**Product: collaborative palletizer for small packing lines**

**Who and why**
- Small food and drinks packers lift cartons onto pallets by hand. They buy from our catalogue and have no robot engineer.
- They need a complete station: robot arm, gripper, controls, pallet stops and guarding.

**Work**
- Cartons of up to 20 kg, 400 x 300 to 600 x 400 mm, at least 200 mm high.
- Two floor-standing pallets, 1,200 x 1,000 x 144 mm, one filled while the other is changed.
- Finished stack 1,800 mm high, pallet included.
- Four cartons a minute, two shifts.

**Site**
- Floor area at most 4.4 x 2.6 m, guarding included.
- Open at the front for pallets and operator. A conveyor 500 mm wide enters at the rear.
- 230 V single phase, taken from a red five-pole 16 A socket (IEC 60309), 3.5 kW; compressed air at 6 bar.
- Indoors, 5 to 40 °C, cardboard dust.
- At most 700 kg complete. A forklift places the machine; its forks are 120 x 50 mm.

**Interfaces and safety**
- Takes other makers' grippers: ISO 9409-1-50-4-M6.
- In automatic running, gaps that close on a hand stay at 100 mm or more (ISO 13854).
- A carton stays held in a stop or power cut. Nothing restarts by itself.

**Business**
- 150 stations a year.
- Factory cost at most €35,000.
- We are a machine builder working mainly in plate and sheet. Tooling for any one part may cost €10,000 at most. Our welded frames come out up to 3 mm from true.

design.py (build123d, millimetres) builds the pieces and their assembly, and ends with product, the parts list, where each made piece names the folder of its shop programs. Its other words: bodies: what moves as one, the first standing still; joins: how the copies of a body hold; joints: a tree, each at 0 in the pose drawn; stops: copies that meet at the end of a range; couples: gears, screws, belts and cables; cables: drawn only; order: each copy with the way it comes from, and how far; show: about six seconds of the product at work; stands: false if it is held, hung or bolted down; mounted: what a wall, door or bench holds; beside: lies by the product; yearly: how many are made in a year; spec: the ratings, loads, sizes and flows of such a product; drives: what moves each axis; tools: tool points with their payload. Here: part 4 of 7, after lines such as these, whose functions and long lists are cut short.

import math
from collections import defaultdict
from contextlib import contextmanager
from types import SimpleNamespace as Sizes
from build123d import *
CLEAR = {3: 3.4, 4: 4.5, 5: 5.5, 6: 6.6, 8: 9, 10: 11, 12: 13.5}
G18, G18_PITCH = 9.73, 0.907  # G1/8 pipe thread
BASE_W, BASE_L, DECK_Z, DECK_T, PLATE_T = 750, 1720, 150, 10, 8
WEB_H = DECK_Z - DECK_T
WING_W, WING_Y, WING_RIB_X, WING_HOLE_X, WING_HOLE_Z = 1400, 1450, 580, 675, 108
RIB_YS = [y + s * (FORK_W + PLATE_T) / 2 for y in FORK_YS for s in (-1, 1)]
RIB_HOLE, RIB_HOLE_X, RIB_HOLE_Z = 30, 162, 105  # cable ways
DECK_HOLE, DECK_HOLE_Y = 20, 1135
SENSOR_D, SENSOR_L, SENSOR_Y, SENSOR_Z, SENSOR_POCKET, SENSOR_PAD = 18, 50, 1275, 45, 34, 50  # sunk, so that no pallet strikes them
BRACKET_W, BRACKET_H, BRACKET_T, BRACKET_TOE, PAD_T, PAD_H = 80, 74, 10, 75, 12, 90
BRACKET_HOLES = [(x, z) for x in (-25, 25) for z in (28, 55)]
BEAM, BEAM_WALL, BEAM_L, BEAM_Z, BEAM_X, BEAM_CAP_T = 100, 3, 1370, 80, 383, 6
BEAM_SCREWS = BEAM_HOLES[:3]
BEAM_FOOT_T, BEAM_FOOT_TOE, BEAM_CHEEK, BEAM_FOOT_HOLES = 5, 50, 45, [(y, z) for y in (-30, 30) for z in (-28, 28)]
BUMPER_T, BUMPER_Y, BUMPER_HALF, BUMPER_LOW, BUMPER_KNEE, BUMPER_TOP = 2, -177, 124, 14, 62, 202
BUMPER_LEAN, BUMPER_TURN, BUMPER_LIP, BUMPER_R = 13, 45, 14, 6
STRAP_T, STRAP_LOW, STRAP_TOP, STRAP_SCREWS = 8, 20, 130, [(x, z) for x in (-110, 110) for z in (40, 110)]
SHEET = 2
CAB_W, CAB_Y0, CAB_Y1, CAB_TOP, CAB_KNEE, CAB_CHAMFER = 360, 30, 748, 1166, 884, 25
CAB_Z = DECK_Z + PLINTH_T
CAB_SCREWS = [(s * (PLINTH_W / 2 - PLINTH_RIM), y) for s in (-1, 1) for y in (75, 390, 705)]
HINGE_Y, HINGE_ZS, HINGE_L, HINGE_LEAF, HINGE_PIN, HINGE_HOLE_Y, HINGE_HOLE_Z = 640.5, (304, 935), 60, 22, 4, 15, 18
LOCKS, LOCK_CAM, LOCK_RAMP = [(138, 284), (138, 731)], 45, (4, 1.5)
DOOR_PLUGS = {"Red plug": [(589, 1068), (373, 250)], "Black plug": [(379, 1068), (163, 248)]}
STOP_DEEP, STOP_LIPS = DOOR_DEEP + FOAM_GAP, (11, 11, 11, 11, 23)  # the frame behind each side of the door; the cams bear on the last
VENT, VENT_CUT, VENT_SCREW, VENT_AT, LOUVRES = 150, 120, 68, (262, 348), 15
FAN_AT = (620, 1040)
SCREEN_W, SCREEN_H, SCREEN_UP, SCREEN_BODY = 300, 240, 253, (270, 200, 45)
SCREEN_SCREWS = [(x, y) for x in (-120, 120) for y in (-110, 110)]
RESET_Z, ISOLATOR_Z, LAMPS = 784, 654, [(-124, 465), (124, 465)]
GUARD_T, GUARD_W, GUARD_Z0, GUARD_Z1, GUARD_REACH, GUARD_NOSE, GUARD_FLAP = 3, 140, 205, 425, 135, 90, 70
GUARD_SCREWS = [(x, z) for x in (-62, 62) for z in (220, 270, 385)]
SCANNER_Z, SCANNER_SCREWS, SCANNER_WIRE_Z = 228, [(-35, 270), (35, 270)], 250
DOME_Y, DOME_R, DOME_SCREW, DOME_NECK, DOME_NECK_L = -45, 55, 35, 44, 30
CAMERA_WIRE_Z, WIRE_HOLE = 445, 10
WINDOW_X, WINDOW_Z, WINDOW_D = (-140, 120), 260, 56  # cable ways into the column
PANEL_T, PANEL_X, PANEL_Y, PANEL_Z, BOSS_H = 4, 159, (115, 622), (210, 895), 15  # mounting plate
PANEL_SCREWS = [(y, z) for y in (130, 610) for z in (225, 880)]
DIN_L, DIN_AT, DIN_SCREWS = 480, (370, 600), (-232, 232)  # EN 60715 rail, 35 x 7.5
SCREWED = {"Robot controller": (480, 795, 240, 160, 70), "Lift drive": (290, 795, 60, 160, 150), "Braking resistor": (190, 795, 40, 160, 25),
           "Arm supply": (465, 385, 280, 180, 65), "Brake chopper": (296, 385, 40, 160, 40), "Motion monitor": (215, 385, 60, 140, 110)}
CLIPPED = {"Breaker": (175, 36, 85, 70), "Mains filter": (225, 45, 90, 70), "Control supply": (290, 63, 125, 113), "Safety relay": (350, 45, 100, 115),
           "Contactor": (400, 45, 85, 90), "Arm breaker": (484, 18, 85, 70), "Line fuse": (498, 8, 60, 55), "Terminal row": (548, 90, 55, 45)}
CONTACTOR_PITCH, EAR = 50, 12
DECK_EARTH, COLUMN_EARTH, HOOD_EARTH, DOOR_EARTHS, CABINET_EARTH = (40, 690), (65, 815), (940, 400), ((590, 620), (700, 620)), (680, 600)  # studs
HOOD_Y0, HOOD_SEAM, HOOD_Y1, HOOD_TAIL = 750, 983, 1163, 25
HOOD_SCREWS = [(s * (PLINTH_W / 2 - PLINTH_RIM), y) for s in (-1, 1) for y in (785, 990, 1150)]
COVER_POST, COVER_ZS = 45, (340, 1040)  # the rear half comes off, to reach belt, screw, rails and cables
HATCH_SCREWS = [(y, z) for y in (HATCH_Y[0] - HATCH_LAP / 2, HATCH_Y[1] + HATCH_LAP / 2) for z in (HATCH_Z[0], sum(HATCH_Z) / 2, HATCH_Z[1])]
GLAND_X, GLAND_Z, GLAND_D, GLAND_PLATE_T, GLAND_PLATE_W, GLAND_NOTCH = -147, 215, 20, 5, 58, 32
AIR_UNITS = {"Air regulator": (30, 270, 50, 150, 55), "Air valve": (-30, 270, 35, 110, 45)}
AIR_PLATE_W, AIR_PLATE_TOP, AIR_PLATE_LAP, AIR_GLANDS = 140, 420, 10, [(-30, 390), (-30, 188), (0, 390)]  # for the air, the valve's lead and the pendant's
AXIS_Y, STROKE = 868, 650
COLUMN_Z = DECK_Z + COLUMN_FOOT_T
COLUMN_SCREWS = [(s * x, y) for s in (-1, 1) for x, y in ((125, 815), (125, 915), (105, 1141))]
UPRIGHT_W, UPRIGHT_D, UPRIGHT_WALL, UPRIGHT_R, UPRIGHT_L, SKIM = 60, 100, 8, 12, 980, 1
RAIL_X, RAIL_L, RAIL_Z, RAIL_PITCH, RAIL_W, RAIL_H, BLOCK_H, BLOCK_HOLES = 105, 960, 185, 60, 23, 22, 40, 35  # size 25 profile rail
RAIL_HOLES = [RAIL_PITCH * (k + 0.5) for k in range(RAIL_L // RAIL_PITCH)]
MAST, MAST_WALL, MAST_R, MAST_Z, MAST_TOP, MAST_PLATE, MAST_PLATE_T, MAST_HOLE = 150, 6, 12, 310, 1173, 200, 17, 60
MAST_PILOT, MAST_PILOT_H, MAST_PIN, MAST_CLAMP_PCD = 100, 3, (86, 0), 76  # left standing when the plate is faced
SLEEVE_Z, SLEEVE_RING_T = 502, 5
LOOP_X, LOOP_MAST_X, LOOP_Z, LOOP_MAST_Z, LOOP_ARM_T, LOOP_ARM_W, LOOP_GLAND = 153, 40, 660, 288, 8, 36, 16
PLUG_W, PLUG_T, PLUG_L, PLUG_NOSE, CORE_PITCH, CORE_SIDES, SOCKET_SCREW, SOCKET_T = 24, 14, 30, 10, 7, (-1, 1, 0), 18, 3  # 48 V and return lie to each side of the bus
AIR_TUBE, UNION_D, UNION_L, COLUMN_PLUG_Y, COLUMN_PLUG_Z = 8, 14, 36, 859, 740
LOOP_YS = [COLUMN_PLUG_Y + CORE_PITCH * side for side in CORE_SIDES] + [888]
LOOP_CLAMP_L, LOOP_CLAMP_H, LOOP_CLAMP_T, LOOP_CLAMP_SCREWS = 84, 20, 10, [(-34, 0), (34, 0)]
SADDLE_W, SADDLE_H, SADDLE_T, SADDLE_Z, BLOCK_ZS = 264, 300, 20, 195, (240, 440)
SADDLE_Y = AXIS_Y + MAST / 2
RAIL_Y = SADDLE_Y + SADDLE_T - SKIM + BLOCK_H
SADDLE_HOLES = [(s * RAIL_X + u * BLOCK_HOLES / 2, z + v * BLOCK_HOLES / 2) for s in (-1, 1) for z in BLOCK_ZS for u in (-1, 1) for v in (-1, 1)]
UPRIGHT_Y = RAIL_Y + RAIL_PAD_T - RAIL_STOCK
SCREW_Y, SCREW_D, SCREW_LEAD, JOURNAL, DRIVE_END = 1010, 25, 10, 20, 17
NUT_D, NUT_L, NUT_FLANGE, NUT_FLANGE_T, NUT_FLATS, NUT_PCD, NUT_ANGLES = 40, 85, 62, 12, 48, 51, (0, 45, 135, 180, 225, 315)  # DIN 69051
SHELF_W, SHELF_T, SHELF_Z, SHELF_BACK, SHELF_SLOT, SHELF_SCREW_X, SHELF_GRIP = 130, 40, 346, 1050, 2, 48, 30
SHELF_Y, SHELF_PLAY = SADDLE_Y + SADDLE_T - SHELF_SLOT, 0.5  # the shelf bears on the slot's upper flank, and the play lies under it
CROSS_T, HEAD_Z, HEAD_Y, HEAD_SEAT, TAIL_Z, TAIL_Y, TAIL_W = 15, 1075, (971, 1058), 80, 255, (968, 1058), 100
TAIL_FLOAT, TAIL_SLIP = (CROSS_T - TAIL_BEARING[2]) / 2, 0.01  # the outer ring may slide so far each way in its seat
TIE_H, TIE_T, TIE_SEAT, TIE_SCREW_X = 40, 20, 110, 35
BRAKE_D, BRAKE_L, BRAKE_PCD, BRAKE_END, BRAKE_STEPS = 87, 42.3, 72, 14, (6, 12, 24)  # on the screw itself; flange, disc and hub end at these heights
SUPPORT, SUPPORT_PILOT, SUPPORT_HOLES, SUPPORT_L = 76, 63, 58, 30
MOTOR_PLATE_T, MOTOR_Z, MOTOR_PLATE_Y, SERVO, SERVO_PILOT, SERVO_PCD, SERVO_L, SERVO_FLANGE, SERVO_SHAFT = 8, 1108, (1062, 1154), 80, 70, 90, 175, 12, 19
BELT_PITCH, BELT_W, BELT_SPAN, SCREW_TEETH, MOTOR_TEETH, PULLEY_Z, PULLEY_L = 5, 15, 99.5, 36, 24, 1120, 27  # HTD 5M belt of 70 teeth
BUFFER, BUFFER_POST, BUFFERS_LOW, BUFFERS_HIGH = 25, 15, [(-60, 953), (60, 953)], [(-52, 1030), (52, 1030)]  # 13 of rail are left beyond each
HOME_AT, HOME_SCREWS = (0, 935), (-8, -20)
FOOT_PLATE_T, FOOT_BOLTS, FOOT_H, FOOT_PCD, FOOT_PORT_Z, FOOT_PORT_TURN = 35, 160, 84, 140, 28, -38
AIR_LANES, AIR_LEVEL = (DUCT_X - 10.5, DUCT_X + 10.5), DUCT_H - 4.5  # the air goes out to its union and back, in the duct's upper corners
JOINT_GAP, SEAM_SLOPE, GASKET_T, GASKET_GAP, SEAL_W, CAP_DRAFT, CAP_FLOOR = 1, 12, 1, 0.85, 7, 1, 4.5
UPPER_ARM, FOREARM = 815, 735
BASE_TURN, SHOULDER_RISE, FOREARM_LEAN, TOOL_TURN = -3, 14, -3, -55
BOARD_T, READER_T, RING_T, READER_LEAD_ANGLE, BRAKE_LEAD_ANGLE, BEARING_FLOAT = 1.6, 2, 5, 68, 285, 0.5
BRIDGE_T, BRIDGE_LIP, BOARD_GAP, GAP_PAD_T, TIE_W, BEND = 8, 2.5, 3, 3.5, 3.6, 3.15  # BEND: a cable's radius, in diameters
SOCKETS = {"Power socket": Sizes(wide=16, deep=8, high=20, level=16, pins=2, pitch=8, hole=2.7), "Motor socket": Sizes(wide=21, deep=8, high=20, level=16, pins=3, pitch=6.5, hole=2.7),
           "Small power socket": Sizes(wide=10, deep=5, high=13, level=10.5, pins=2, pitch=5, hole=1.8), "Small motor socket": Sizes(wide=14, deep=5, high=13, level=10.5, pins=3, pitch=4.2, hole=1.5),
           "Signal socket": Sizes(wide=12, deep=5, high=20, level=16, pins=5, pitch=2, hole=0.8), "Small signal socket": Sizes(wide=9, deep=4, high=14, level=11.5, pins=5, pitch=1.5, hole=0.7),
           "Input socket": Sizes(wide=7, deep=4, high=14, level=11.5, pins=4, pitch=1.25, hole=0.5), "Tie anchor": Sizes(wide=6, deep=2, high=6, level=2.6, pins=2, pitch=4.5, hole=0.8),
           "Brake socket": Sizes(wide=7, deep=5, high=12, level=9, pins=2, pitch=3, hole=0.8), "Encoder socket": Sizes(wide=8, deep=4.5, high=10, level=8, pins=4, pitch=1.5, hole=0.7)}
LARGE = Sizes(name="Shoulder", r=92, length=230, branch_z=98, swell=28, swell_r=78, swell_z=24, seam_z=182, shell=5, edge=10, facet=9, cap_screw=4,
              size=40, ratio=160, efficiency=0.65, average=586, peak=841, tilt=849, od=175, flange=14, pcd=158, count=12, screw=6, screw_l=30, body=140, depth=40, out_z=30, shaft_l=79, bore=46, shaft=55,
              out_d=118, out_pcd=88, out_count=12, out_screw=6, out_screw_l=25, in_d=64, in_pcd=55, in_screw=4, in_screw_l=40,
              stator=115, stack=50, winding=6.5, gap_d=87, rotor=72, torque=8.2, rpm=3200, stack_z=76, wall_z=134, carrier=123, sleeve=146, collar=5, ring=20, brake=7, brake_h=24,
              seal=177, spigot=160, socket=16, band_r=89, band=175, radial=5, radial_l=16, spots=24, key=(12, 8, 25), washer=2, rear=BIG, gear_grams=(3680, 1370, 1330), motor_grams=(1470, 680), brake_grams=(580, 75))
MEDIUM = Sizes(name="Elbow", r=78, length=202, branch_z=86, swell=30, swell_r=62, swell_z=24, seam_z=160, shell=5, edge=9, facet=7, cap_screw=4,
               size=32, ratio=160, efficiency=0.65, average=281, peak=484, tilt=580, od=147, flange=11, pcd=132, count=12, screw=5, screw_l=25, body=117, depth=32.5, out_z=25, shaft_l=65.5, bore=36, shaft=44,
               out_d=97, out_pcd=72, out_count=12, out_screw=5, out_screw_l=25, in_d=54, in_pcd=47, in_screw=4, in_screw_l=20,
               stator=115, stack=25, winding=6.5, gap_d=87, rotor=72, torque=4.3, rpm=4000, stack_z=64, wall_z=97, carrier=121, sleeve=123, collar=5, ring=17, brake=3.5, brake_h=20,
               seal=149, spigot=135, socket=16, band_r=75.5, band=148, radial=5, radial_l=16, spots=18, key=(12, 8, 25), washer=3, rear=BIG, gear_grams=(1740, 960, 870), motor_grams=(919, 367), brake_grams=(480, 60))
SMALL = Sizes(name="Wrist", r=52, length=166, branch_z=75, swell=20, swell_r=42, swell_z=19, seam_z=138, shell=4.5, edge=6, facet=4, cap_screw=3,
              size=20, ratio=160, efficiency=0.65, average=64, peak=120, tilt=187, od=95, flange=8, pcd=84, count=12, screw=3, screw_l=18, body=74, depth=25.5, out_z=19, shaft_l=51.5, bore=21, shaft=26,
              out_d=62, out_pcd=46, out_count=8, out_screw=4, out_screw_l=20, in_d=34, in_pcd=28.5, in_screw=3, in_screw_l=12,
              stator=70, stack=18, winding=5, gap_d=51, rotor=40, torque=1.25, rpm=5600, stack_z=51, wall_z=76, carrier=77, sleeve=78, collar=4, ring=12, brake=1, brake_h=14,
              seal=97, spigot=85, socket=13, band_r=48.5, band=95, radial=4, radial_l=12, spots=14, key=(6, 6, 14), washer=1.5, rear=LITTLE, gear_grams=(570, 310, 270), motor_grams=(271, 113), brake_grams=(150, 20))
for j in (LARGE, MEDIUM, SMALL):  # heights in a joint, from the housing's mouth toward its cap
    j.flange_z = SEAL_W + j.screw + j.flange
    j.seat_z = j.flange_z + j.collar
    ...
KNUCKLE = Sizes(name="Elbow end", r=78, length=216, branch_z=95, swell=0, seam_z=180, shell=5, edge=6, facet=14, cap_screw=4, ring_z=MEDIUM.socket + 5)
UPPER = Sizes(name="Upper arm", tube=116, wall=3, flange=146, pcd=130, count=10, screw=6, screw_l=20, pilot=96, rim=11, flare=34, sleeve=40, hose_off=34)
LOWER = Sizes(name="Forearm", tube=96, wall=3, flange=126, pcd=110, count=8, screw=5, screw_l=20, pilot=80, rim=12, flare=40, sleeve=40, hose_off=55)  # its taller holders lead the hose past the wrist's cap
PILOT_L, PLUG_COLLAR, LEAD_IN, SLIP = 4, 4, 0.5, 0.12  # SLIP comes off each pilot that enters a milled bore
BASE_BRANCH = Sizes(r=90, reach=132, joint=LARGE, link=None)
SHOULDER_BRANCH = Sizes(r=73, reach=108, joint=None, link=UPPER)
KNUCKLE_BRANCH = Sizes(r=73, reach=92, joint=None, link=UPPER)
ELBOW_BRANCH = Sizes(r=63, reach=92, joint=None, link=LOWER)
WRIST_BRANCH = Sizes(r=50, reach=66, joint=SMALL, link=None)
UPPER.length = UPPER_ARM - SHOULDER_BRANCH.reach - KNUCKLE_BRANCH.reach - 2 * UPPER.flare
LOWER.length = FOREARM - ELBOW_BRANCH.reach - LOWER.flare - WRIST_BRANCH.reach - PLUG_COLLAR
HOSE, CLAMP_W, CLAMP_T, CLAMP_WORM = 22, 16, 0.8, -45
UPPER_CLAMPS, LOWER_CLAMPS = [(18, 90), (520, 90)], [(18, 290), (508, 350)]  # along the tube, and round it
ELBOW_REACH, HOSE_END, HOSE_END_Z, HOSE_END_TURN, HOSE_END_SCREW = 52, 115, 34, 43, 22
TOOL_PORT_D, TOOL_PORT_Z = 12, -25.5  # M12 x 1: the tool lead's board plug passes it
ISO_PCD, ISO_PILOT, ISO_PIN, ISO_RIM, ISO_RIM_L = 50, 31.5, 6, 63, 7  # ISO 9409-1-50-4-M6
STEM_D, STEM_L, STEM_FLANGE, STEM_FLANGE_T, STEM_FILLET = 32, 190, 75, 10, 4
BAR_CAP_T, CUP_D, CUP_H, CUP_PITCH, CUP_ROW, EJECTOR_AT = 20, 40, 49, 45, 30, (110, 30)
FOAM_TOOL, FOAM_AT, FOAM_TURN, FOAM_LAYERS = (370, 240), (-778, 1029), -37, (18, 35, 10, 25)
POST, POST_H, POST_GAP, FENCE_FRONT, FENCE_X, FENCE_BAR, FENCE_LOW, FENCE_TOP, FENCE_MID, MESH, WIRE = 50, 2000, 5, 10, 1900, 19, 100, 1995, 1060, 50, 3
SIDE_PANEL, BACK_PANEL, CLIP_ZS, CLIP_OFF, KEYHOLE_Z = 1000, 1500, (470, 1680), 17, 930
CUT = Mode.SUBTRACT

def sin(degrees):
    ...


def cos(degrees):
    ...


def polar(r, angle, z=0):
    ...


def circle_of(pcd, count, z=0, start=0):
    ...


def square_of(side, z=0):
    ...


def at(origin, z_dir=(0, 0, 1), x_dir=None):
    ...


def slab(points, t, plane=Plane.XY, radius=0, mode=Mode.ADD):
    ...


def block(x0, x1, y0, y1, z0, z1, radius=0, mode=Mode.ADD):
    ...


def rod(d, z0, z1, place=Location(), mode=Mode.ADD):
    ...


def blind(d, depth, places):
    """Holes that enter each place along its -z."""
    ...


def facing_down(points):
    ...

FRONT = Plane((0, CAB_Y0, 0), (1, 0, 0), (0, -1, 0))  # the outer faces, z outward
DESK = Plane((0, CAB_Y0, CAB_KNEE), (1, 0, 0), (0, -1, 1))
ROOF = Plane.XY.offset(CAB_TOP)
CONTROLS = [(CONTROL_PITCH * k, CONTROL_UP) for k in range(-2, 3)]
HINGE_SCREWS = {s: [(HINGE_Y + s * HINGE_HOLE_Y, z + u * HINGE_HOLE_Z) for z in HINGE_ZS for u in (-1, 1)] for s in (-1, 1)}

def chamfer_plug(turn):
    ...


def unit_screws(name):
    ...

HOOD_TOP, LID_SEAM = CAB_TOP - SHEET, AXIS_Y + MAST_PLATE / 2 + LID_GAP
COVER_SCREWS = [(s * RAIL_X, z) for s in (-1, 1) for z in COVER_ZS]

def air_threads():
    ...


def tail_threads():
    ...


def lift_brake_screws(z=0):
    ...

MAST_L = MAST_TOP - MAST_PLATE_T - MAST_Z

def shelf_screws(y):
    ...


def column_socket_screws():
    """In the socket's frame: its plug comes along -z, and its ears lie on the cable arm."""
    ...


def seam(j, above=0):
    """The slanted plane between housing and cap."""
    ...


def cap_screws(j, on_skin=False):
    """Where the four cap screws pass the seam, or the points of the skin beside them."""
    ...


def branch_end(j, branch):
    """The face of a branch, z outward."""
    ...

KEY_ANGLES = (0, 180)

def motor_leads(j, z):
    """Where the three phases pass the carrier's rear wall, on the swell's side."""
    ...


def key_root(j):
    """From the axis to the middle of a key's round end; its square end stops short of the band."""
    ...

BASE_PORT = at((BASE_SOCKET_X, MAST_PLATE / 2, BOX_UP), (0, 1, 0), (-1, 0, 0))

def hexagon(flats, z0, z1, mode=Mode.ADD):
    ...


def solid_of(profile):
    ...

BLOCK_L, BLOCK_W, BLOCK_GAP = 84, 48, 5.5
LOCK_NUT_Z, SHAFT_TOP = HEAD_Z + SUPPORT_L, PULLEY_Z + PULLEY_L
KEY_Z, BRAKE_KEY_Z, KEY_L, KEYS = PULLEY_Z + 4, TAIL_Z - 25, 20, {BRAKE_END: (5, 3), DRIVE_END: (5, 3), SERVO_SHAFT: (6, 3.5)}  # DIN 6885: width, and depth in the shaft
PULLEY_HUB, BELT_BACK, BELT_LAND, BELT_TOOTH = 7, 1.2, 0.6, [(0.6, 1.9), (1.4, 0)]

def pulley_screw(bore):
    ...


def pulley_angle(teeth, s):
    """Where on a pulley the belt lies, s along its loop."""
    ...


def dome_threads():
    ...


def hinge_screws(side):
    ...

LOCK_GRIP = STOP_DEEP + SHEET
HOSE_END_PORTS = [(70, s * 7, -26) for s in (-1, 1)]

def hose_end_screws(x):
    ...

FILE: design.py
def make_hose_end():
    with BuildPart() as end:
        block(0.5, 20, -28, 28, -8, 8)
        block(18, 85, -13, 13, -12, 12, radius=3)
        rod(HOSE + 4, 80, HOSE_END, at((0, 0, 0), (1, 0, 0)))
        for x, y, z in HOSE_END_PORTS:  # push-in fittings, with their release rings
            rod(11, z + 3, -12, Pos(x, y))
            rod(9, z, z + 3, Pos(x, y))
        rod(STEM_D, -12, 12, mode=CUT)
        blind(4, 14, hose_end_screws(0.5))
    return end.part


def make_stem_clamp():
    with BuildPart() as clamp:
        rod(STEM_D + 4, -8, 8)
        block(-6, 0, -28, 28, -8, 8)
        split(bisect_by=Plane.YZ.offset(-0.5), keep=Keep.BOTTOM)
        rod(STEM_D, -8, 8, mode=CUT)
        blind(CLEAR[4], 6, hose_end_screws(-6))
    return clamp.part


def make_tool_socket():
    with BuildPart() as fitting:
        rod(TOOL_PORT_D, -8, 0)
        hexagon(14, 0, 3)
        rod(8, 0, 12)
    return fitting.part


def make_ejector():
    with BuildPart() as ejector:
        rod(G18, -4, 0)
        hexagon(14, 0, 6)
        block(-22, 14, -8, 8, 6, 26, radius=2)
        rod(13, 14, 32, at((0, 0, 16), (1, 0, 0)))
        rod(11, 26, 36, Pos(-14, 0))
        rod(4, -4, 16, mode=CUT)
    return ejector.part


def make_cup_fitting():
    with BuildPart() as fitting:
        hexagon(14, -5, 0)
        rod(G18, 0, 7.5)
        rod(8, -12, 0)
        rod(4, -12, 7.5, mode=CUT)
    return fitting.part


def make_cup():
    folds = [(6.4, -5), (6.4, -12), (18.4, -18.5), (18.4, -20), (11.2, -26), (18.4, -32.5), (18.4, -34), (11.2, -40.5), (CUP_D / 2, -CUP_H)]
    return solid_of(folds + [(r - 2.4, z) for r, z in folds[::-1]])


def foam_threads():
    return facing_down(circle_of(ISO_PCD, 4, start=45))


def make_foam_layer(k):
    """The spare gripper lies on its back: mount and chamber, valve plate, foam."""
    x, y, z0 = FOAM_TOOL[0] / 2, FOAM_TOOL[1] / 2, sum(FOAM_LAYERS[:k])
    with BuildPart() as layer:
        block(-x, x, -y, y, z0, z0 + FOAM_LAYERS[k], radius=8)
        if k == 1:
            block(-100, 100, -80, 80, 0, z0, radius=8)
            block(6 - x, x - 6, 6 - y, y - 6, z0 + 5, z0 + FOAM_LAYERS[k], 5, CUT)
            blind(ISO_PILOT + 0.1, PILOT_L + 1, facing_down([(0, 0, 0)]))  # ISO 9409-1-50-4-M6 and a 6 mm air port
            blind(ISO_PIN, 10, facing_down([(ISO_PCD / 2, 0, 0)]))
            blind(6, 12, foam_threads() + [at((100, 0, z0 / 2), (1, 0, 0))])
        else:
            with BuildSketch(Plane.XY.offset(z0)):
                with GridLocations(35, 36, 10, 6):
                    Circle(9 if k == 3 else 1.5)
            extrude(amount=FOAM_LAYERS[k], mode=CUT)
    return layer.part


# ---------------------------------------------------------------- bought: fence

POST_FOOT_H, POST_CAP_H, LUG_T, RIVET_NUT_L = 30, 6, POST_GAP, 9


def post_threads():
    return [Rot(0, 0, a) * at((POST / 2, CLIP_OFF, z), (1, 0, 0)) for a in (0, 90, 180, 270) for z in CLIP_ZS]


def make_post():
    with BuildPart() as post:
        block(-POST / 2, POST / 2, -POST / 2, POST / 2, POST_FOOT_H, POST_H, radius=3)
        block(2 - POST / 2, POST / 2 - 2, 2 - POST / 2, POST / 2 - 2, POST_FOOT_H, POST_H, 1, CUT)
        with BuildSketch(Plane.XZ, Plane.YZ):  # keyholes
            with Locations(*[(x, z + dz) for z in (*CLIP_ZS, KEYHOLE_Z) for dz in (-32, 32) for x in (-12, 12)]):
                Rectangle(7, 18)
        extrude(amount=POST, both=True, mode=CUT)
        for place in post_threads():  # rivet nuts
            rod(9, -RIVET_NUT_L, -1, place)
        blind(6, RIVET_NUT_L, post_threads())
    return post.part


def make_post_foot():
    """The anchored steel foot and its plastic cover as one."""
    with BuildPart() as foot:
        slab([(-72, 0), (72, 0), (72, 16), (30, POST_FOOT_H), (-30, POST_FOOT_H), (-72, 16)], 64, Plane.XZ.offset(-32))
        fillet(foot.edges().filter_by(Axis.Z), 10)
    return foot.part


def make_post_cap():
    with BuildPart() as lid:
        block(-POST / 2, POST / 2, -POST / 2, POST / 2, POST_H, POST_H + POST_CAP_H, radius=3)
    return lid.part


def panel_screws(wide):
    return [at((s * (wide / 2 + POST_GAP - LUG_T), -s * CLIP_OFF, z), (-s, 0, 0)) for s in (-1, 1) for z in CLIP_ZS]


def make_panel(wide):
    w, b = wide / 2, FENCE_BAR
    with BuildPart() as mesh:
        block(-w, w, -b / 2, b / 2, FENCE_LOW, FENCE_TOP)
        for z0, z1 in ((FENCE_LOW + b, FENCE_MID - b / 2), (FENCE_MID + b / 2, FENCE_TOP - b)):
            block(b - w, w - b, -b, b, z0, z1, mode=CUT)
        with BuildSketch(Plane.XY.offset(FENCE_LOW + 1)):
            with Locations(*[(MESH * k - w, WIRE / 2 + 0.1) for k in range(1, wide // MESH)]):
                RegularPolygon(WIRE / 2, 6, major_radius=False)
        extrude(amount=FENCE_TOP - FENCE_LOW - 2)
        with BuildSketch(Plane.YZ.offset(1 - w)):
            with Locations(*[(-WIRE / 2 - 0.1, z) for z in range(FENCE_LOW + 10 + MESH, FENCE_TOP - b, MESH) if z != FENCE_MID]):
                RegularPolygon(WIRE / 2, 6, major_radius=False, rotation=30)
        extrude(amount=wide - 2)
        for s in (-1, 1):
            for z in CLIP_ZS:
                block(s * w, s * (w + POST_GAP), -POST / 2, POST / 2, z - 55, z + 55)
        blind(CLEAR[6], LUG_T, panel_screws(wide))
    return mesh.part


# ---------------------------------------------------------------- where each piece goes, in the order of assembly
# The screws of arm, tool and lift are grade 12.9 (countersunk: 10.9) and go in with medium threadlocker

PLACES, BODIES, JOINS, STEPS, JOINTS, COUPLES, DRIVES, CABLES = defaultdict(list), defaultdict(list), [], [[]], [], [], [], []
X, Y, Z = Vector(1, 0, 0), Vector(0, 1, 0), Vector(0, 0, 1)


def numbers(vector):
    return [round(v, 5) + 0.0 for v in Vector(vector)]


def spot(place, *point):
    return (place * Pos(*point)).position


def heading(place, way=Z):
    return spot(place, way) - place.position


def copy_of(name, place, body="frame"):
    PLACES[name].append(place)
    BODIES[body].append(f"{name}-{len(PLACES[name])}")
    return BODIES[body][-1]


def step(names, way, travel, then=()):
    """then: further straight moves outward, for a piece that comes in round a corner."""
    if not STEPS[-1]:
        how = {}
    elif isinstance(way, str):
        how = {"in_place": way}
    else:
        how = {"path": [numbers(Vector(way) * travel), *map(numbers, then)]} if then else {"from": numbers(way), "travel": travel}
    STEPS[-1].append({"put": names, **how})


def put(name, places, way=Z, travel=60, body="frame", singly=False, via=None, **joins):
    """Puts copies in, each from its own way, and joins them: weld=..., glue=..., press=... name what to. via: a point inside, and the way out from there."""
    one, names, ways = isinstance(places, Location), [], defaultdict(list)
    for place in [places] if one else places:
        names.append(copy_of(name, place, body))
        direction = way if isinstance(way, str) else tuple(numbers(heading(place, way)))
        if singly or via:
            step(names[-1:], direction, travel, (via[0] - place.position - Vector(direction) * travel, via[1]) if via else ())
        else:
            ways[direction].append(names[-1])
    for direction, together in ways.items():
        step(together, direction, travel)
    JOINS.extend([copy, other, kind] for kind, to in joins.items() for other in ([to] if isinstance(to, str) else to) for copy in names)
    return names[0] if one else names


def put_unit(place, parts, way=Z, travel=60, body="frame"):
    """The parts of one bought unit, each a name or (name, body)."""
    names = [copy_of(part, place, body) if isinstance(part, str) else copy_of(part[0], place, part[1]) for part in parts]
    step(names, heading(place, way), travel)
    return names


def screws(d, length, frame, spots, body="frame", kind="Cap screw", travel=0, **how):
    return put(f"{kind} M{d}x{length}", [frame * (p if isinstance(p, Location) else Pos(p)) for p in spots], Z, travel or length + 2, body, **how)


@contextmanager
def group(name, way=Z, travel=60, then=()):
    STEPS.append([])
    yield
    steps = STEPS.pop()
    step(["@" + name], way, travel, then)
    STEPS[-1].insert(-1, {"group": name, "steps": steps})


def copies(name, piece):
    return [place * piece for place in PLACES[name]]


def hinge(name, on, moves, place, way=Z, **more):
    JOINTS.append({"name": name, "type": "hinge", "on": on, "moves": moves, "at": numbers(place.position), "axis": numbers(heading(place, way)), **more})


def upright(normal, origin):
    """A frame with z along a level normal, and y up."""
    return at(origin, normal, Z.cross(normal))


def on_face(points, z=0):
    return [(p[0], p[1], z) for p in points]


def earth_stud(place, body="frame", **how):
    """A lug on bare metal; returns the last two points of its wire."""
    put("Serrated washer", place, travel=14, body=body, **how)
    put("Earth lug", place * Pos(0, 0, 0.7), travel=14, body=body, **how)
    screws(6, 12, place, [(0, 0, 1.7)], body, **how)
    return on(body, spot(place, -45, 0, 3.2), spot(place, -22, 0, 3.2))


def on(body, *points):
    return [(body, point) for point in points]


def inside_left(y, z, boss=0):
    return upright(X, (SHEET + boss - CAB_W / 2, y, z))


HERE, EARTHS = Location(), {}
SENSORS = [upright(s * X, (s * (BASE_W / 2 - PLATE_T), SENSOR_Y, SENSOR_Z)) for s in (-1, 1)]
BRACKETS = [upright(way, (s * (wide - BRACKET_W) / 2, y, 0)) for way, y, wide in ((-Y, 0, BASE_W), (Y, BASE_L, WING_W)) for s in (-1, 1)]


def lay_base():
    with group("base"):  # MAG welded, on its back
        deck = put("Deck", Pos(0, 0, WEB_H))
        sides = put("Side plate", [upright(X, (x, 0, 0)) for x in (-BASE_W / 2, BASE_W / 2 - PLATE_T)], -Y, weld=deck)
        for place, side in zip(SENSORS, sides):
            put("Sensor pad", place * Pos(0, 0, -PLATE_T), -Z, weld=side)
        put("Rib", [upright(-Y, (0, y + PLATE_T / 2, 0)) for y in RIB_YS], -Y, WEB_H + 10, weld=[deck, *sides])
        front = put("Front plate", upright(-Y, (0, PLATE_T, 0)), weld=[deck, *sides])
        rear = put("Rear plate", upright(-Y, (0, BASE_L, 0)), -Z, weld=[deck, *sides])
        put("Wing plate", [upright(-Y, (0, WING_Y + PLATE_T, 0)), upright(Y, (0, WING_Y, 0))], -Y, WEB_H + 10, weld=deck)
        put("Wing rib", [upright(X, (s * WING_RIB_X - PLATE_T / 2, 0, 0)) for s in (-1, 1)], -Y, WEB_H + 10, weld=[deck, rear])
        put("Bracket pad", BRACKETS[:2], weld=front)
        put("Bracket pad", BRACKETS[2:], weld=rear)
    put("Deck grommet", [Pos(s * RIB_HOLE_X, DECK_HOLE_Y, DECK_Z) for s in (-1, 1)], travel=20, snap=deck)
    put("Pallet sensor", SENSORS)
    EARTHS["deck"] = earth_stud(Pos(*DECK_EARTH, DECK_Z) * Rot(0, 0, 180))
    for k, pad in enumerate(BRACKETS):
        with group(f"floor bracket {k + 1}", heading(pad)):
            toe = put("Bracket toe", pad * at((0, 0, PAD_T), Y, X))
            put("Bracket web", pad * Pos(0, 0, PAD_T), Y, weld=toe)
        screws(10, 20, pad, on_face(BRACKET_HOLES, PAD_T + BRACKET_T))
    with group("bumper", -Y):  # TIG welded
        nose = put("Bumper nose", upright(Y, (0, BUMPER_Y, 0)))
        cheeks = [put(name, upright(Vector(polar(1, 90 + s * BUMPER_TURN)), (s * BUMPER_HALF, BUMPER_Y, 0)), -s * X, weld=nose) for s, name in ((-1, "Bumper left"), (1, "Bumper right"))]
        put("Bumper strap", upright(-Y, (0, 0, 0)), -Z, weld=cheeks)
    screws(8, 16, upright(-Y, (0, 0, 0)), on_face(STRAP_SCREWS, STRAP_T))


def lay_beams():
    for s, side in ((-1, "left"), (1, "right")):
        place = at((s * BEAM_X, WING_Y - BEAM / 2, BEAM_Z), s * Z, s * X)
        tip = upright(s * X, spot(place, BEAM_L, 0, 0))
        with group(f"{side} beam", -Y):
            beam = put("Beam", place)
            put("Beam cap", [upright(-s * X, place.position), tip], weld=beam)
            put("Beam cheek", [upright(u * Y, (s * (BEAM_X + BEAM_L - BEAM_CHEEK / 2), place.position.Y + u * (BEAM / 2 - 3 * BEAM_WALL), 0)) for u in (-1, 1)], weld=beam)
        screws(8, 12, place, [at((x, BEAM / 2 - BEAM_WALL, 0), -Y) for x in BEAM_SCREWS], travel=BEAM + 15)
        put("Beam foot", tip * Pos(0, 0, BEAM_CAP_T))
        screws(6, 12, tip, on_face(BEAM_FOOT_HOLES, BEAM_CAP_T + BEAM_FOOT_T))


COLUMN_PLUG, COLUMN_UNION = at((LOOP_X, COLUMN_PLUG_Y, COLUMN_PLUG_Z), -Z, Y), Pos(LOOP_X, LOOP_YS[3], COLUMN_PLUG_Z - UNION_L)


def lay_loop_clamp(x, z, body):
    place = upright(X, (x, AXIS_Y, z))
    put("Loop clamp", place * Rot(180, 0, 0), -Z, 20, body)
    put("Loop clamp", place, Z, 20, body)
    screws(5, 25, place, on_face(LOOP_CLAMP_SCREWS, LOOP_CLAMP_T), body)


def lay_lift():
    screw_axis, motor_axis = Pos(0, SCREW_Y), Pos(0, SCREW_Y + BELT_SPAN)
    rails, tail = [at((s * RAIL_X, RAIL_Y, RAIL_Z), -Y, Z) for s in (-1, 1)], screw_axis * Pos(0, 0, TAIL_Z)
    turn = {teeth: Rot(0, 0, 90 + pulley_angle(teeth, (k + 0.5) * BELT_PITCH)) for teeth, k in ((SCREW_TEETH, 60), (MOTOR_TEETH, 25))}
    with group("column"):  # MAG welded
        foot = put("Column foot", Pos(0, 0, DECK_Z))
        posts = put("Upright", [rail * Pos(COLUMN_Z - RAIL_Z, 0, RAIL_Y - UPRIGHT_Y) for rail in rails], X, weld=foot)
        for rail, post in zip(rails, posts):
            put("Rail pad", rail, weld=post)  # stitched along both edges in turn
        put("Cross tie", upright(-Y, (0, TAIL_Y[1] + TIE_T - SKIM, TAIL_Z + CROSS_T / 2)), -Z, 100, weld=posts)
        put("Head plate", screw_axis * Pos(0, 0, HEAD_Z + SKIM), -Y, 100, weld=posts)
        put("Motor plate", motor_axis * Pos(0, 0, MOTOR_Z), Y, 100, weld=posts)
        put("Cable arm", upright(X, (RAIL_X + UPRIGHT_W / 2, 0, 0)), weld=posts[1])
    screws(10, 30, HERE, on_face(COLUMN_SCREWS, COLUMN_Z))
    EARTHS["column"] = earth_stud(Pos(*COLUMN_EARTH, COLUMN_Z) * Rot(0, 0, 180))
    lay_loop_clamp(LOOP_X, LOOP_Z, "frame")
    put_unit(COLUMN_PLUG, ["Column socket", "Column plug"], Y, 20)
    screws(4, 10, COLUMN_PLUG, column_socket_screws())
    put("Air union", COLUMN_UNION, X, 20)
    low = put("Buffer", [Pos(x, y, COLUMN_Z) for x, y in BUFFERS_LOW], travel=15)
    hanging = [at((x, y, HEAD_Z + SKIM), -Z) for x, y in BUFFERS_HIGH]
    put(f"Standoff M6x{BUFFER_POST}", hanging, travel=15)
    high = put("Buffer", [place * Pos(0, 0, BUFFER_POST) for place in hanging], travel=15)
    with group("tail plate and brake", -Y, 150):
        put("Tail plate", tail)
        step([copy_of("Lift brake coil", tail), copy_of("Lift brake hub", tail * turn[SCREW_TEETH], "ball screw")], -Z, 20)
        screws(4, 50, tail, facing_down(lift_brake_screws(-BRAKE_L)))
    screws(6, 30, tail, [place * Pos(0, 0, TIE_T - SKIM) for place in tail_threads()])
    for rail in rails:
        put("Rail", rail)
        screws(6, 25, rail, [(x, 0, RAIL_H - 9) for x in RAIL_HOLES], travel=40)
    for z in BLOCK_ZS:
        put("Carriage", [rail * Pos(z - RAIL_Z, 0) for rail in rails], X, RAIL_L + RAIL_Z - z + BLOCK_L, "lift")
    put("Home sensor", Pos(*HOME_AT, COLUMN_Z))
    screws(3, 12, Pos(*HOME_AT, COLUMN_Z), [(0, y, 6) for y in HOME_SCREWS])
    back = upright(Y, (0, SADDLE_Y, 0))
    with group("mast", -Y, 1.5, [30 * Z, -200 * Y]):  # MAG welded
        saddle = put("Saddle", back * Pos(0, SADDLE_Z), body="lift")
        mast = put("Mast", Pos(0, AXIS_Y, MAST_Z), -Y, body="lift", weld=saddle)
        put("Cable bar", upright(X, (LOOP_MAST_X - LOOP_CLAMP_T - LOOP_ARM_T, AXIS_Y, LOOP_MAST_Z)), -Y, body="lift", weld=mast)
        ring = put("Sleeve ring", Pos(0, AXIS_Y, SLEEVE_Z - SLEEVE_RING_T), travel=MAST_L, body="lift", weld=mast)
        plate = put("Mast plate", Pos(0, AXIS_Y, MAST_TOP - MAST_PLATE_T), body="lift", weld=mast)
        put("Mast sleeve", [upright(s * X, (-s * MAST_PLATE / 2, AXIS_Y, 0)) for s in (-1, 1)], -Z, MAST_PLATE, "lift", weld=[ring, plate])
        put("Dowel 8x16", Pos(0, AXIS_Y) * Pos(*MAST_PIN, MAST_TOP - 8), travel=15, body="lift", press=plate)
        lay_loop_clamp(LOOP_MAST_X, LOOP_MAST_Z, "lift")
    screws(6, 25, back, facing_down(on_face(SADDLE_HOLES)), "lift")
    shelf = put("Nut shelf", screw_axis * Pos(0, 0, SHELF_Z), Y, 200, "lift")
    screws(10, 45, screw_axis * Pos(0, 0, SHELF_Z), shelf_screws(SHELF_Y + SHELF_GRIP), "lift", travel=150)
    nut_seat = screw_axis * Pos(0, 0, SHELF_Z + SHELF_T)
    with group("spindle", Z, 950):
        spindle = [copy_of("Ball screw", screw_axis * turn[SCREW_TEETH], "ball screw"), copy_of("Ball nut", nut_seat, "lift")]
        step(spindle, Z, 0)
        bearing = put_unit(tail * Pos(0, 0, TAIL_FLOAT), ["Tail bearing outer ring", ("Tail bearing inner ring", "ball screw")], -Z, 50)
        JOINS.append([bearing[1], spindle[0], "press"])  # on the bench, up to the collar; the outer ring floats, so the screw can grow with heat
        put("Screw key", screw_axis * turn[SCREW_TEETH] * Pos((BRAKE_END - DRIVE_END) / 2, 0, BRAKE_KEY_Z), X, 10, "ball screw")
    screws(6, 25, nut_seat, [polar(NUT_PCD / 2, a, NUT_FLANGE_T) for a in NUT_ANGLES], "lift")
    put_unit(screw_axis * Pos(0, 0, HEAD_Z), ["Support housing", ("Support inner rings", "ball screw")], travel=80)
    screws(6, 30, screw_axis, square_of(SUPPORT_HOLES, LOCK_NUT_Z))
    put("Lock nut", screw_axis * Pos(0, 0, LOCK_NUT_Z), body="ball screw")
    servo = [copy_of("Servo case", motor_axis * Pos(0, 0, MOTOR_Z)), copy_of("Servo shaft", motor_axis * turn[MOTOR_TEETH], "lift motor")]
    step(servo, -Z, 60)
    bolts = [motor_axis * Pos(p) for p in circle_of(SERVO_PCD, 4, MOTOR_Z, 45)]
    put("Washer", [p * Pos(0, 0, MOTOR_PLATE_T) for p in bolts], travel=10)
    screws(6, 30, HERE, [p * Pos(0, 0, MOTOR_PLATE_T + 1.6) for p in bolts])
    put("Nyloc nut", [p * at((0, 0, -SERVO_FLANGE), -Z) for p in bolts], travel=SERVO_L + 20)
    wheels = []
    for name, axis, teeth, bore, body in (("Screw", screw_axis, SCREW_TEETH, DRIVE_END, "ball screw"), ("Motor", motor_axis, MOTOR_TEETH, SERVO_SHAFT, "lift motor")):
        place = axis * turn[teeth] * Pos(0, 0, PULLEY_Z)
        put(f"{name} key", axis * turn[teeth] * Pos(0, 0, KEY_Z), X, 10, body)
        wheels.append(put(f"{name} pulley", place, travel=35, body=body))
        screws(4, 5, place, [pulley_screw(bore)], body, "Set screw")
    belt = put("Belt", screw_axis * Pos(0, 0, PULLEY_Z + (PULLEY_L + PULLEY_HUB - BELT_W) / 2) * Rot(0, 0, 90), "wound")  # it goes on with the second pulley, the motor slid in
    JOINTS.append({"name": "lift", "type": "slide", "on": "frame", "moves": "lift", "at": [0, RAIL_Y, BLOCK_ZS[0]], "axis": [0, 0, 1], "range": [0, STROKE]})
    hinge("ball screw", "frame", "ball screw", screw_axis * Pos(0, 0, HEAD_Z))
    hinge("lift motor", "frame", "lift motor", motor_axis * Pos(0, 0, MOTOR_Z))
    COUPLES.append({"follows": "ball screw", "drive": "lift", "ratio": -360 / SCREW_LEAD, "between": spindle, "unit": True})
    COUPLES.append({"follows": "lift motor", "drive": "ball screw", "between": wheels[::-1], "belt": belt})
    DRIVES.append({"joint": "lift", "by": servo, "rated": 2400, "peak": 6000, "speed": 200, "brake": True})
    return [{"joint": "lift", "at": 0, "between": [saddle, low[0]]}, {"joint": "lift", "at": STROKE, "between": [shelf, high[0]]}]


GLAND_PLATE, AIR_PLATE = (upright(Y, (x, HOOD_Y1 - SHEET - 0.5, 0)) for x in (GLAND_X, 0))  # their outer faces


def lay_hood():
    with group("hood", Z, MAST_TOP):  # stitch welded
        plinth = put("Hood plinth", Pos(0, 0, DECK_Z))
        front = put("Hood front", upright(Y, (0, HOOD_Y0, 0)), Y, weld=plinth)
        put("Hood lid", Pos(0, 0, HOOD_TOP), weld=front)
        put("Belt guard", upright(Y, (0, LID_SEAM, HOOD_TOP)), weld=front)
        put("Gland plate", GLAND_PLATE * Pos(0, 0, -GLAND_PLATE_T), Y, weld=plinth)
        put("Air plate", AIR_PLATE * Pos(0, 0, -GLAND_PLATE_T), Y, weld=plinth)
        put("Weld boss", inside_left(*HOOD_EARTH), weld=front)
        put("Weld nut", [facing_left(CAB_W / 2 - SHEET, y, z) for y, z in HATCH_SCREWS], weld=front)
        EARTHS["hood"] = earth_stud(inside_left(*HOOD_EARTH, BOSS_H))
        put("Cord gland", GLAND_PLATE * Pos(0, GLAND_Z), travel=20)
        put("Gland nut", GLAND_PLATE * Pos(0, GLAND_Z), -Z, 15)
    screws(6, 16, HERE, on_face(HOOD_SCREWS, CAB_Z))
    hatch = upright(X, (CAB_W / 2, 0, 0))
    put("Hood hatch", hatch)
    screws(4, 10, hatch, on_face(HATCH_SCREWS, SHEET))
    put("Loop gland", [AIR_PLATE * Pos(p) for p in AIR_GLANDS], travel=15)
    for name, (x, z, *_) in AIR_UNITS.items():
        put(name, AIR_PLATE * Pos(x, z))
    screws(4, 8, AIR_PLATE, on_face(air_threads(), 3))
    back = upright(Y, (0, HOOD_Y1, 0))
    put(f"Standoff M6x{COVER_POST}", [back * Pos(x, z, -SHEET - COVER_POST) for x, z in COVER_SCREWS], travel=15)
    with group("rear cover", Y, 250):  # stitch welded
        rear = put("Hood rear", upright(-Y, (0, HOOD_Y1, 0)))
        put("Hood rear lid", Pos(0, 0, HOOD_TOP), weld=rear)
    put("Serrated washer", [back * Pos(p) for p in COVER_SCREWS], travel=10)  # they bite through the paint, and earth the cover
    screws(6, 12, back, on_face(COVER_SCREWS, 0.7))


LEFT, RIGHT = upright(X, (-CAB_W / 2, 0, 0)), upright(X, (CAB_W / 2 - SHEET, 0, 0))
CONTROL_PLACES = [DESK.location * Pos(p) for p in CONTROLS] + [FRONT.location * Pos(0, RESET_Z)] + [ROOF.location * Pos(p) for p in LAMPS]
GUARD = FRONT.location * Pos(0, 0, GUARD_T)
BY_THE_DOOR, FROM_BELOW = (Vector(0, 400, 700), -CAB_W * X), (Vector(-90, 300, 400), -CAB_W * Z)


def facing_left(x, y, z):
    return upright(-X, (x, y, z))


def lay_vent(place, body, fan=False):
    put_unit(place, ["Fan grille", "Fan"] if fan else ["Vent grille"], body=body)
    screws(4, 6, place, facing_down(square_of(2 * VENT_SCREW, -SHEET)), body, travel=60, via=BY_THE_DOOR if fan else None)


def lay_switchgear():
    EARTHS["cabinet"] = earth_stud(facing_left(PANEL_X + PANEL_T, *CABINET_EARTH), via=BY_THE_DOOR)
    EARTHS["door post"] = earth_stud(inside_left(*DOOR_EARTHS[1], BOSS_H) * Rot(0, 0, 90), via=BY_THE_DOOR)
    with group("switchgear", -X, CAB_W):
        put("Mounting plate", upright(X, (PANEL_X, 0, 0)))
        rail = put("DIN rail", facing_left(PANEL_X, *DIN_AT))
        screws(4, 6, facing_left(PANEL_X, *DIN_AT), [(x, 0, 1) for x in DIN_SCREWS])
        for name, (y, *_) in CLIPPED.items():
            put(name, [facing_left(PANEL_X, y + k * CONTACTOR_PITCH, DIN_AT[1]) for k in range(2 if name == "Contactor" else 1)], snap=rail)
        for name, (y, z, *_) in SCREWED.items():
            put(name, facing_left(PANEL_X, y, z))
            screws(4, 8, facing_left(PANEL_X, y, z), on_face(unit_screws(name), 3))
    screws(6, 12, HERE, [facing_left(PANEL_X, y, z) for y, z in PANEL_SCREWS], travel=CAB_W)


def lay_controls(spine):
    screen = DESK.location * Pos(0, SCREEN_UP)
    JOINS.append([*put_unit(screen, ["Screen case", "Screen glass"]), "glue"])
    screws(4, 6, screen, facing_down(on_face(SCREEN_SCREWS, -SHEET)), travel=70, via=BY_THE_DOOR)
    put("Stop disc", CONTROL_PLACES[1], travel=10)
    heads = [["Key switch"], ["Stop collar", "Stop mushroom"], *[["Steel button"]] * 3, ["Reset collar", "Reset button"], *[["Lamp base", "Lamp dome"]] * 2]
    for place, parts in zip(CONTROL_PLACES, heads):
        put_unit(place, parts, travel=20)
    for place, name in zip(CONTROL_PLACES, ["Mode contacts", "Stop contacts", *["Contact block"] * 4, *["Lamp terminals"] * 2]):
        put(name, place, -Z, 90, via=BY_THE_DOOR)
    put("Spare keys", CONTROL_PLACES[0], "threaded", linked="Key switch-1")
    put("Button legend", [place * Pos(0, -25) for place in CONTROL_PLACES[2:5]], glue=spine)
    put("Reset legend", CONTROL_PLACES[5] * Pos(0, 37), glue=spine)
    put_unit(FRONT.location * Pos(0, ISOLATOR_Z), ["Isolator plate", "Isolator knob"], travel=20)
    put("Isolator switch", FRONT.location * Pos(0, ISOLATOR_Z), -Z, 20, via=BY_THE_DOOR)
    put("Camera grommet", FRONT.location * Pos(0, CAMERA_WIRE_Z), travel=10, snap=spine)
    with group("scanner guard", -Y):
        put("Scanner guard", FRONT.location)
        put("Camera dome", Pos(0, DOME_Y, GUARD_Z1))
        screws(4, 10, Pos(0, DOME_Y, GUARD_Z1 - GUARD_T), dome_threads())
    beside = [p for p in GUARD_SCREWS if SCANNER_Z < p[1] < SCANNER_Z + 150]  # these go in once the scanner has slid past
    screws(4, 10, GUARD, on_face([p for p in GUARD_SCREWS if p not in beside]))
    scanner = Pos(0, CAB_Y0 - GUARD_T, SCANNER_Z)
    step([copy_of(name, scanner) for name in ("Scanner body", "Scanner display", "Scanner pane", "Scanner plug", "Scanner sole", "Scanner collar")] + [copy_of("Scanner window", scanner * Pos(0, -60))], X, 150)
    screws(5, 12, FRONT.location, facing_down(on_face(SCANNER_SCREWS, -SHEET)), via=BY_THE_DOOR)
    screws(4, 10, GUARD, on_face(beside), travel=130)


def lay_door():
    hinges = [facing_left(-CAB_W / 2, HINGE_Y, z) * Rot(0, 0, 180) for z in HINGE_ZS]
    locks = {name: facing_left(-CAB_W / 2, y, z) for name, (y, z) in zip(("lower lock", "upper lock"), LOCKS)}
    with group("door", -X):
        door = put("Door", LEFT, body="door")
        put("Weld nut", [inside_left(y, z) for y, z in HINGE_SCREWS[-1]], body="door", weld=door)
        put("Weld boss", inside_left(*DOOR_EARTHS[0]), body="door", weld=door)
        EARTHS["door"] = earth_stud(inside_left(*DOOR_EARTHS[0], BOSS_H) * Rot(0, 0, 90), "door")
        lay_vent(facing_left(-CAB_W / 2, *VENT_AT), "door")
        for name, spots in DOOR_PLUGS.items():
            put(name, [facing_left(-CAB_W / 2, y, z) for y, z in spots], travel=10, body="door", snap=door)
        for name, place in locks.items():
            barrel, plug = put_unit(place, ["Lock barrel", ("Lock plug", name)], travel=25, body="door")
            put("Lock ring nut", place, -Z, 20, "door")
            hinge(name, "door", name, place, range=[0, 90], holds_by=[plug, barrel])
    for place in hinges:
        put_unit(place, ["Hinge frame leaf", ("Hinge door leaf", "door")], travel=10)
        for side, body in ((1, "frame"), (-1, "door")):
            screws(4, 12, place, hinge_screws(side), body, "Countersunk screw")
    for name, place in locks.items():
        put("Lock cam", place, -Z, 20, name, via=FROM_BELOW)
        screws(6, 10, place, facing_down([(0, 0, -LOCK_GRIP - 3)]), name, via=FROM_BELOW)
    hinge("door", "frame", "door", hinges[0] * Pos(0, 0, HINGE_PIN), Y, range=[0, 180], after={"lower lock": 90, "upper lock": 90}, holds_by="hand")

def lay_cabinet():
    with group("cabinet", Z, 100):  # TIG welded and dressed
        plinth = put("Cabinet plinth", Pos(0, 0, DECK_Z))
        left, right = put("Cabinet left", LEFT, Y, weld=plinth), put("Cabinet right", RIGHT, Y, weld=plinth)
        stop = put("Door stop", LEFT * Pos(0, 0, STOP_DEEP), weld=left)
        put("Weld nut", [inside_left(y, z) for y, z in HINGE_SCREWS[1]], weld=left)
        put("Weld boss", inside_left(*DOOR_EARTHS[1]), weld=left)
        put("Weld boss", [facing_left(CAB_W / 2 - SHEET, y, z) for y, z in PANEL_SCREWS + [CABINET_EARTH]], weld=right)
        spine = put("Cabinet spine", HERE, (0, -1, 1), weld=[plinth, left, right])
        put("Weld nut", [FRONT.location * p for p in facing_down(on_face(GUARD_SCREWS, -SHEET))], weld=spine)
        back = put("Cabinet back", upright(-Y, (0, CAB_Y1, 0)), -Z, weld=[plinth, left, right, spine])
        put("Window grommet", [upright(Y, (x, CAB_Y1, WINDOW_Z)) for x in WINDOW_X], travel=10, snap=back)
        put("Door seal", LEFT, -Z, glue=stop)
        for side, place, turn in ((left, LEFT, 45), (right, RIGHT, -45)):
            put("Black plug", place * chamfer_plug(turn), travel=10, snap=side)
        lay_vent(upright(X, (CAB_W / 2, *FAN_AT)), "frame", fan=True)
        lay_controls(spine)
        lay_switchgear()
        lay_door()
    screws(6, 16, HERE, on_face(CAB_SCREWS, CAB_Z))


FOOT = Pos(0, AXIS_Y, MAST_TOP + FOOT_PLATE_T)
FOOT_END = FOOT * Pos(0, 0, FOOT_H)
MAST_END = Pos(0, AXIS_Y, MAST_TOP)
BASE_PLUG, BASE_UNION = MAST_END * BASE_PORT * Pos(0, 0, SOCKET_T), MAST_END * at((AIR_LANES[0], 205, AIR_LEVEL), Y)
J1 = FOOT_END * Pos(0, 0, JOINT_GAP) * Rot(0, 0, 180 + BASE_TURN)
ACROSS = heading(J1, -X)
AHEAD = Z.cross(ACROSS)
UPPER_WAY = AHEAD * cos(SHOULDER_RISE) + Z * sin(SHOULDER_RISE)
FOREARM_WAY = AHEAD * sin(FOREARM_LEAN) - Z * cos(FOREARM_LEAN)


def on_socket(end, branch_way):
    return at(spot(end, 0, 0, JOINT_GAP), heading(end), branch_way)


def by_branch(j, centre, axis, branch_way):
    return at(centre - axis * j.branch_z, axis, branch_way)


J1_END = J1 * branch_end(LARGE, BASE_BRANCH)
J2 = on_socket(J1_END, UPPER_WAY)
ELBOW_END = by_branch(KNUCKLE, spot(J2, UPPER_ARM, 0, LARGE.branch_z), -ACROSS, -UPPER_WAY)
ELBOW_SOCKET = ELBOW_END * at((0, 0, 0), -Z, X)
J3 = on_socket(ELBOW_SOCKET, FOREARM_WAY)
J4 = by_branch(SMALL, spot(J3, FOREARM, 0, MEDIUM.branch_z), ACROSS, -FOREARM_WAY)
J5 = by_branch(SMALL, spot(J4, 0, 0, -JOINT_GAP - WRIST_BRANCH.reach), Z, ACROSS)
J4_END, J5_END = (frame * branch_end(SMALL, WRIST_BRANCH) for frame in (J4, J5))
TOOL = J5 * Pos(0, 0, -JOINT_GAP) * Rot(0, 0, TOOL_TURN - BASE_TURN)
UPPER_START, UPPER_END, LOWER_START = J2 * branch_end(LARGE, SHOULDER_BRANCH), ELBOW_END * branch_end(KNUCKLE, KNUCKLE_BRANCH), J3 * branch_end(MEDIUM, ELBOW_BRANCH)
CLAMPS = [[start * Pos(0, 0, link.flare + along) * Rot(0, 0, turn) for along, turn in spots] for start, link, spots in ((UPPER_START, UPPER, UPPER_CLAMPS), (LOWER_START, LOWER, LOWER_CLAMPS))]


def plug_place(j, key):
    _, x, y, way = j.rear.plugs[key]
    return Pos(x, y, j.board_z + BOARD_T) * Rot(0, 0, way)


def plug_face(j, key, across=0):
    """Where a lead leaves its plug, in the joint's frame."""
    s = SOCKETS[j.rear.plugs[key][0]]
    return spot(plug_place(j, key), s.deep / 2, across, s.level)


def lay_leads(j, frame, body):
    """Motor, brake and encoders: out between the bridge's legs, round the board's edge, and to their plugs on top."""
    rear = j.rear
    bend, out = BEND * rear.motor_lead + 0.5, rear.bridge[2] + 2 * BEND
    for x, y, z in motor_leads(j, j.stack_z + j.stack + j.winding):
        end, low = plug_face(j, "motor", -y), j.rear_z + bend
        wire(rear.motor_lead, "orange", on(body, *(spot(frame, p) for p in ((x, y, z), (x, y, low), (x - 2 * bend, y, low), (x - 2 * bend, y, end.Z), end))))
    readers = [(key, 2, "grey", rear.reader_lead + rear.screw, z + 0.8) for key, z in zip(("motor encoder", "output encoder"), j.reader_zs)]
    for key, d, colour, r, z in [("brake", 2.5, "red", rear.brake_r, j.rear_z + j.brake_h - 4), *readers]:
        angle, end = rear.plugs[key][3], plug_face(j, key)
        wire(d, colour, on(body, *(spot(frame, p) for p in (polar(r, angle, z), polar(out, angle, z), polar(out, angle, end.Z), end))))


def lay_cap(j, frame, body):
    put(f"{j.name} cap gasket", frame * seam(j).location, travel=10, body=body)
    if j is KNUCKLE:
        put(f"{j.name} cap", frame, travel=70, body=body)
    else:
        with group(f"{j.name.lower()} cap {len(PLACES[f'{j.name} cap']) + 1}", heading(frame), 70):
            cover = put(f"{j.name} cap", frame, body=body)
            for side in ("left", "right"):
                put(f"{j.name} {side} filter", frame, -Z, 70, body, glue=cover)
    screws(j.cap_screw, 2 * j.cap_screw + 4, frame, [(x, y, z + CAP_FLOOR) for x, y, z in cap_screws(j)], body, travel=70)


def lay_keys(j, spigot_end, body):
    """Each is shut in by its seat, the keyway's floor and the band."""
    put("Drive key {}x{}".format(*j.key), [spigot_end * Rot(0, 0, a) * Pos(key_root(j), 0) for a in KEY_ANGLES], -Z, 15, body)
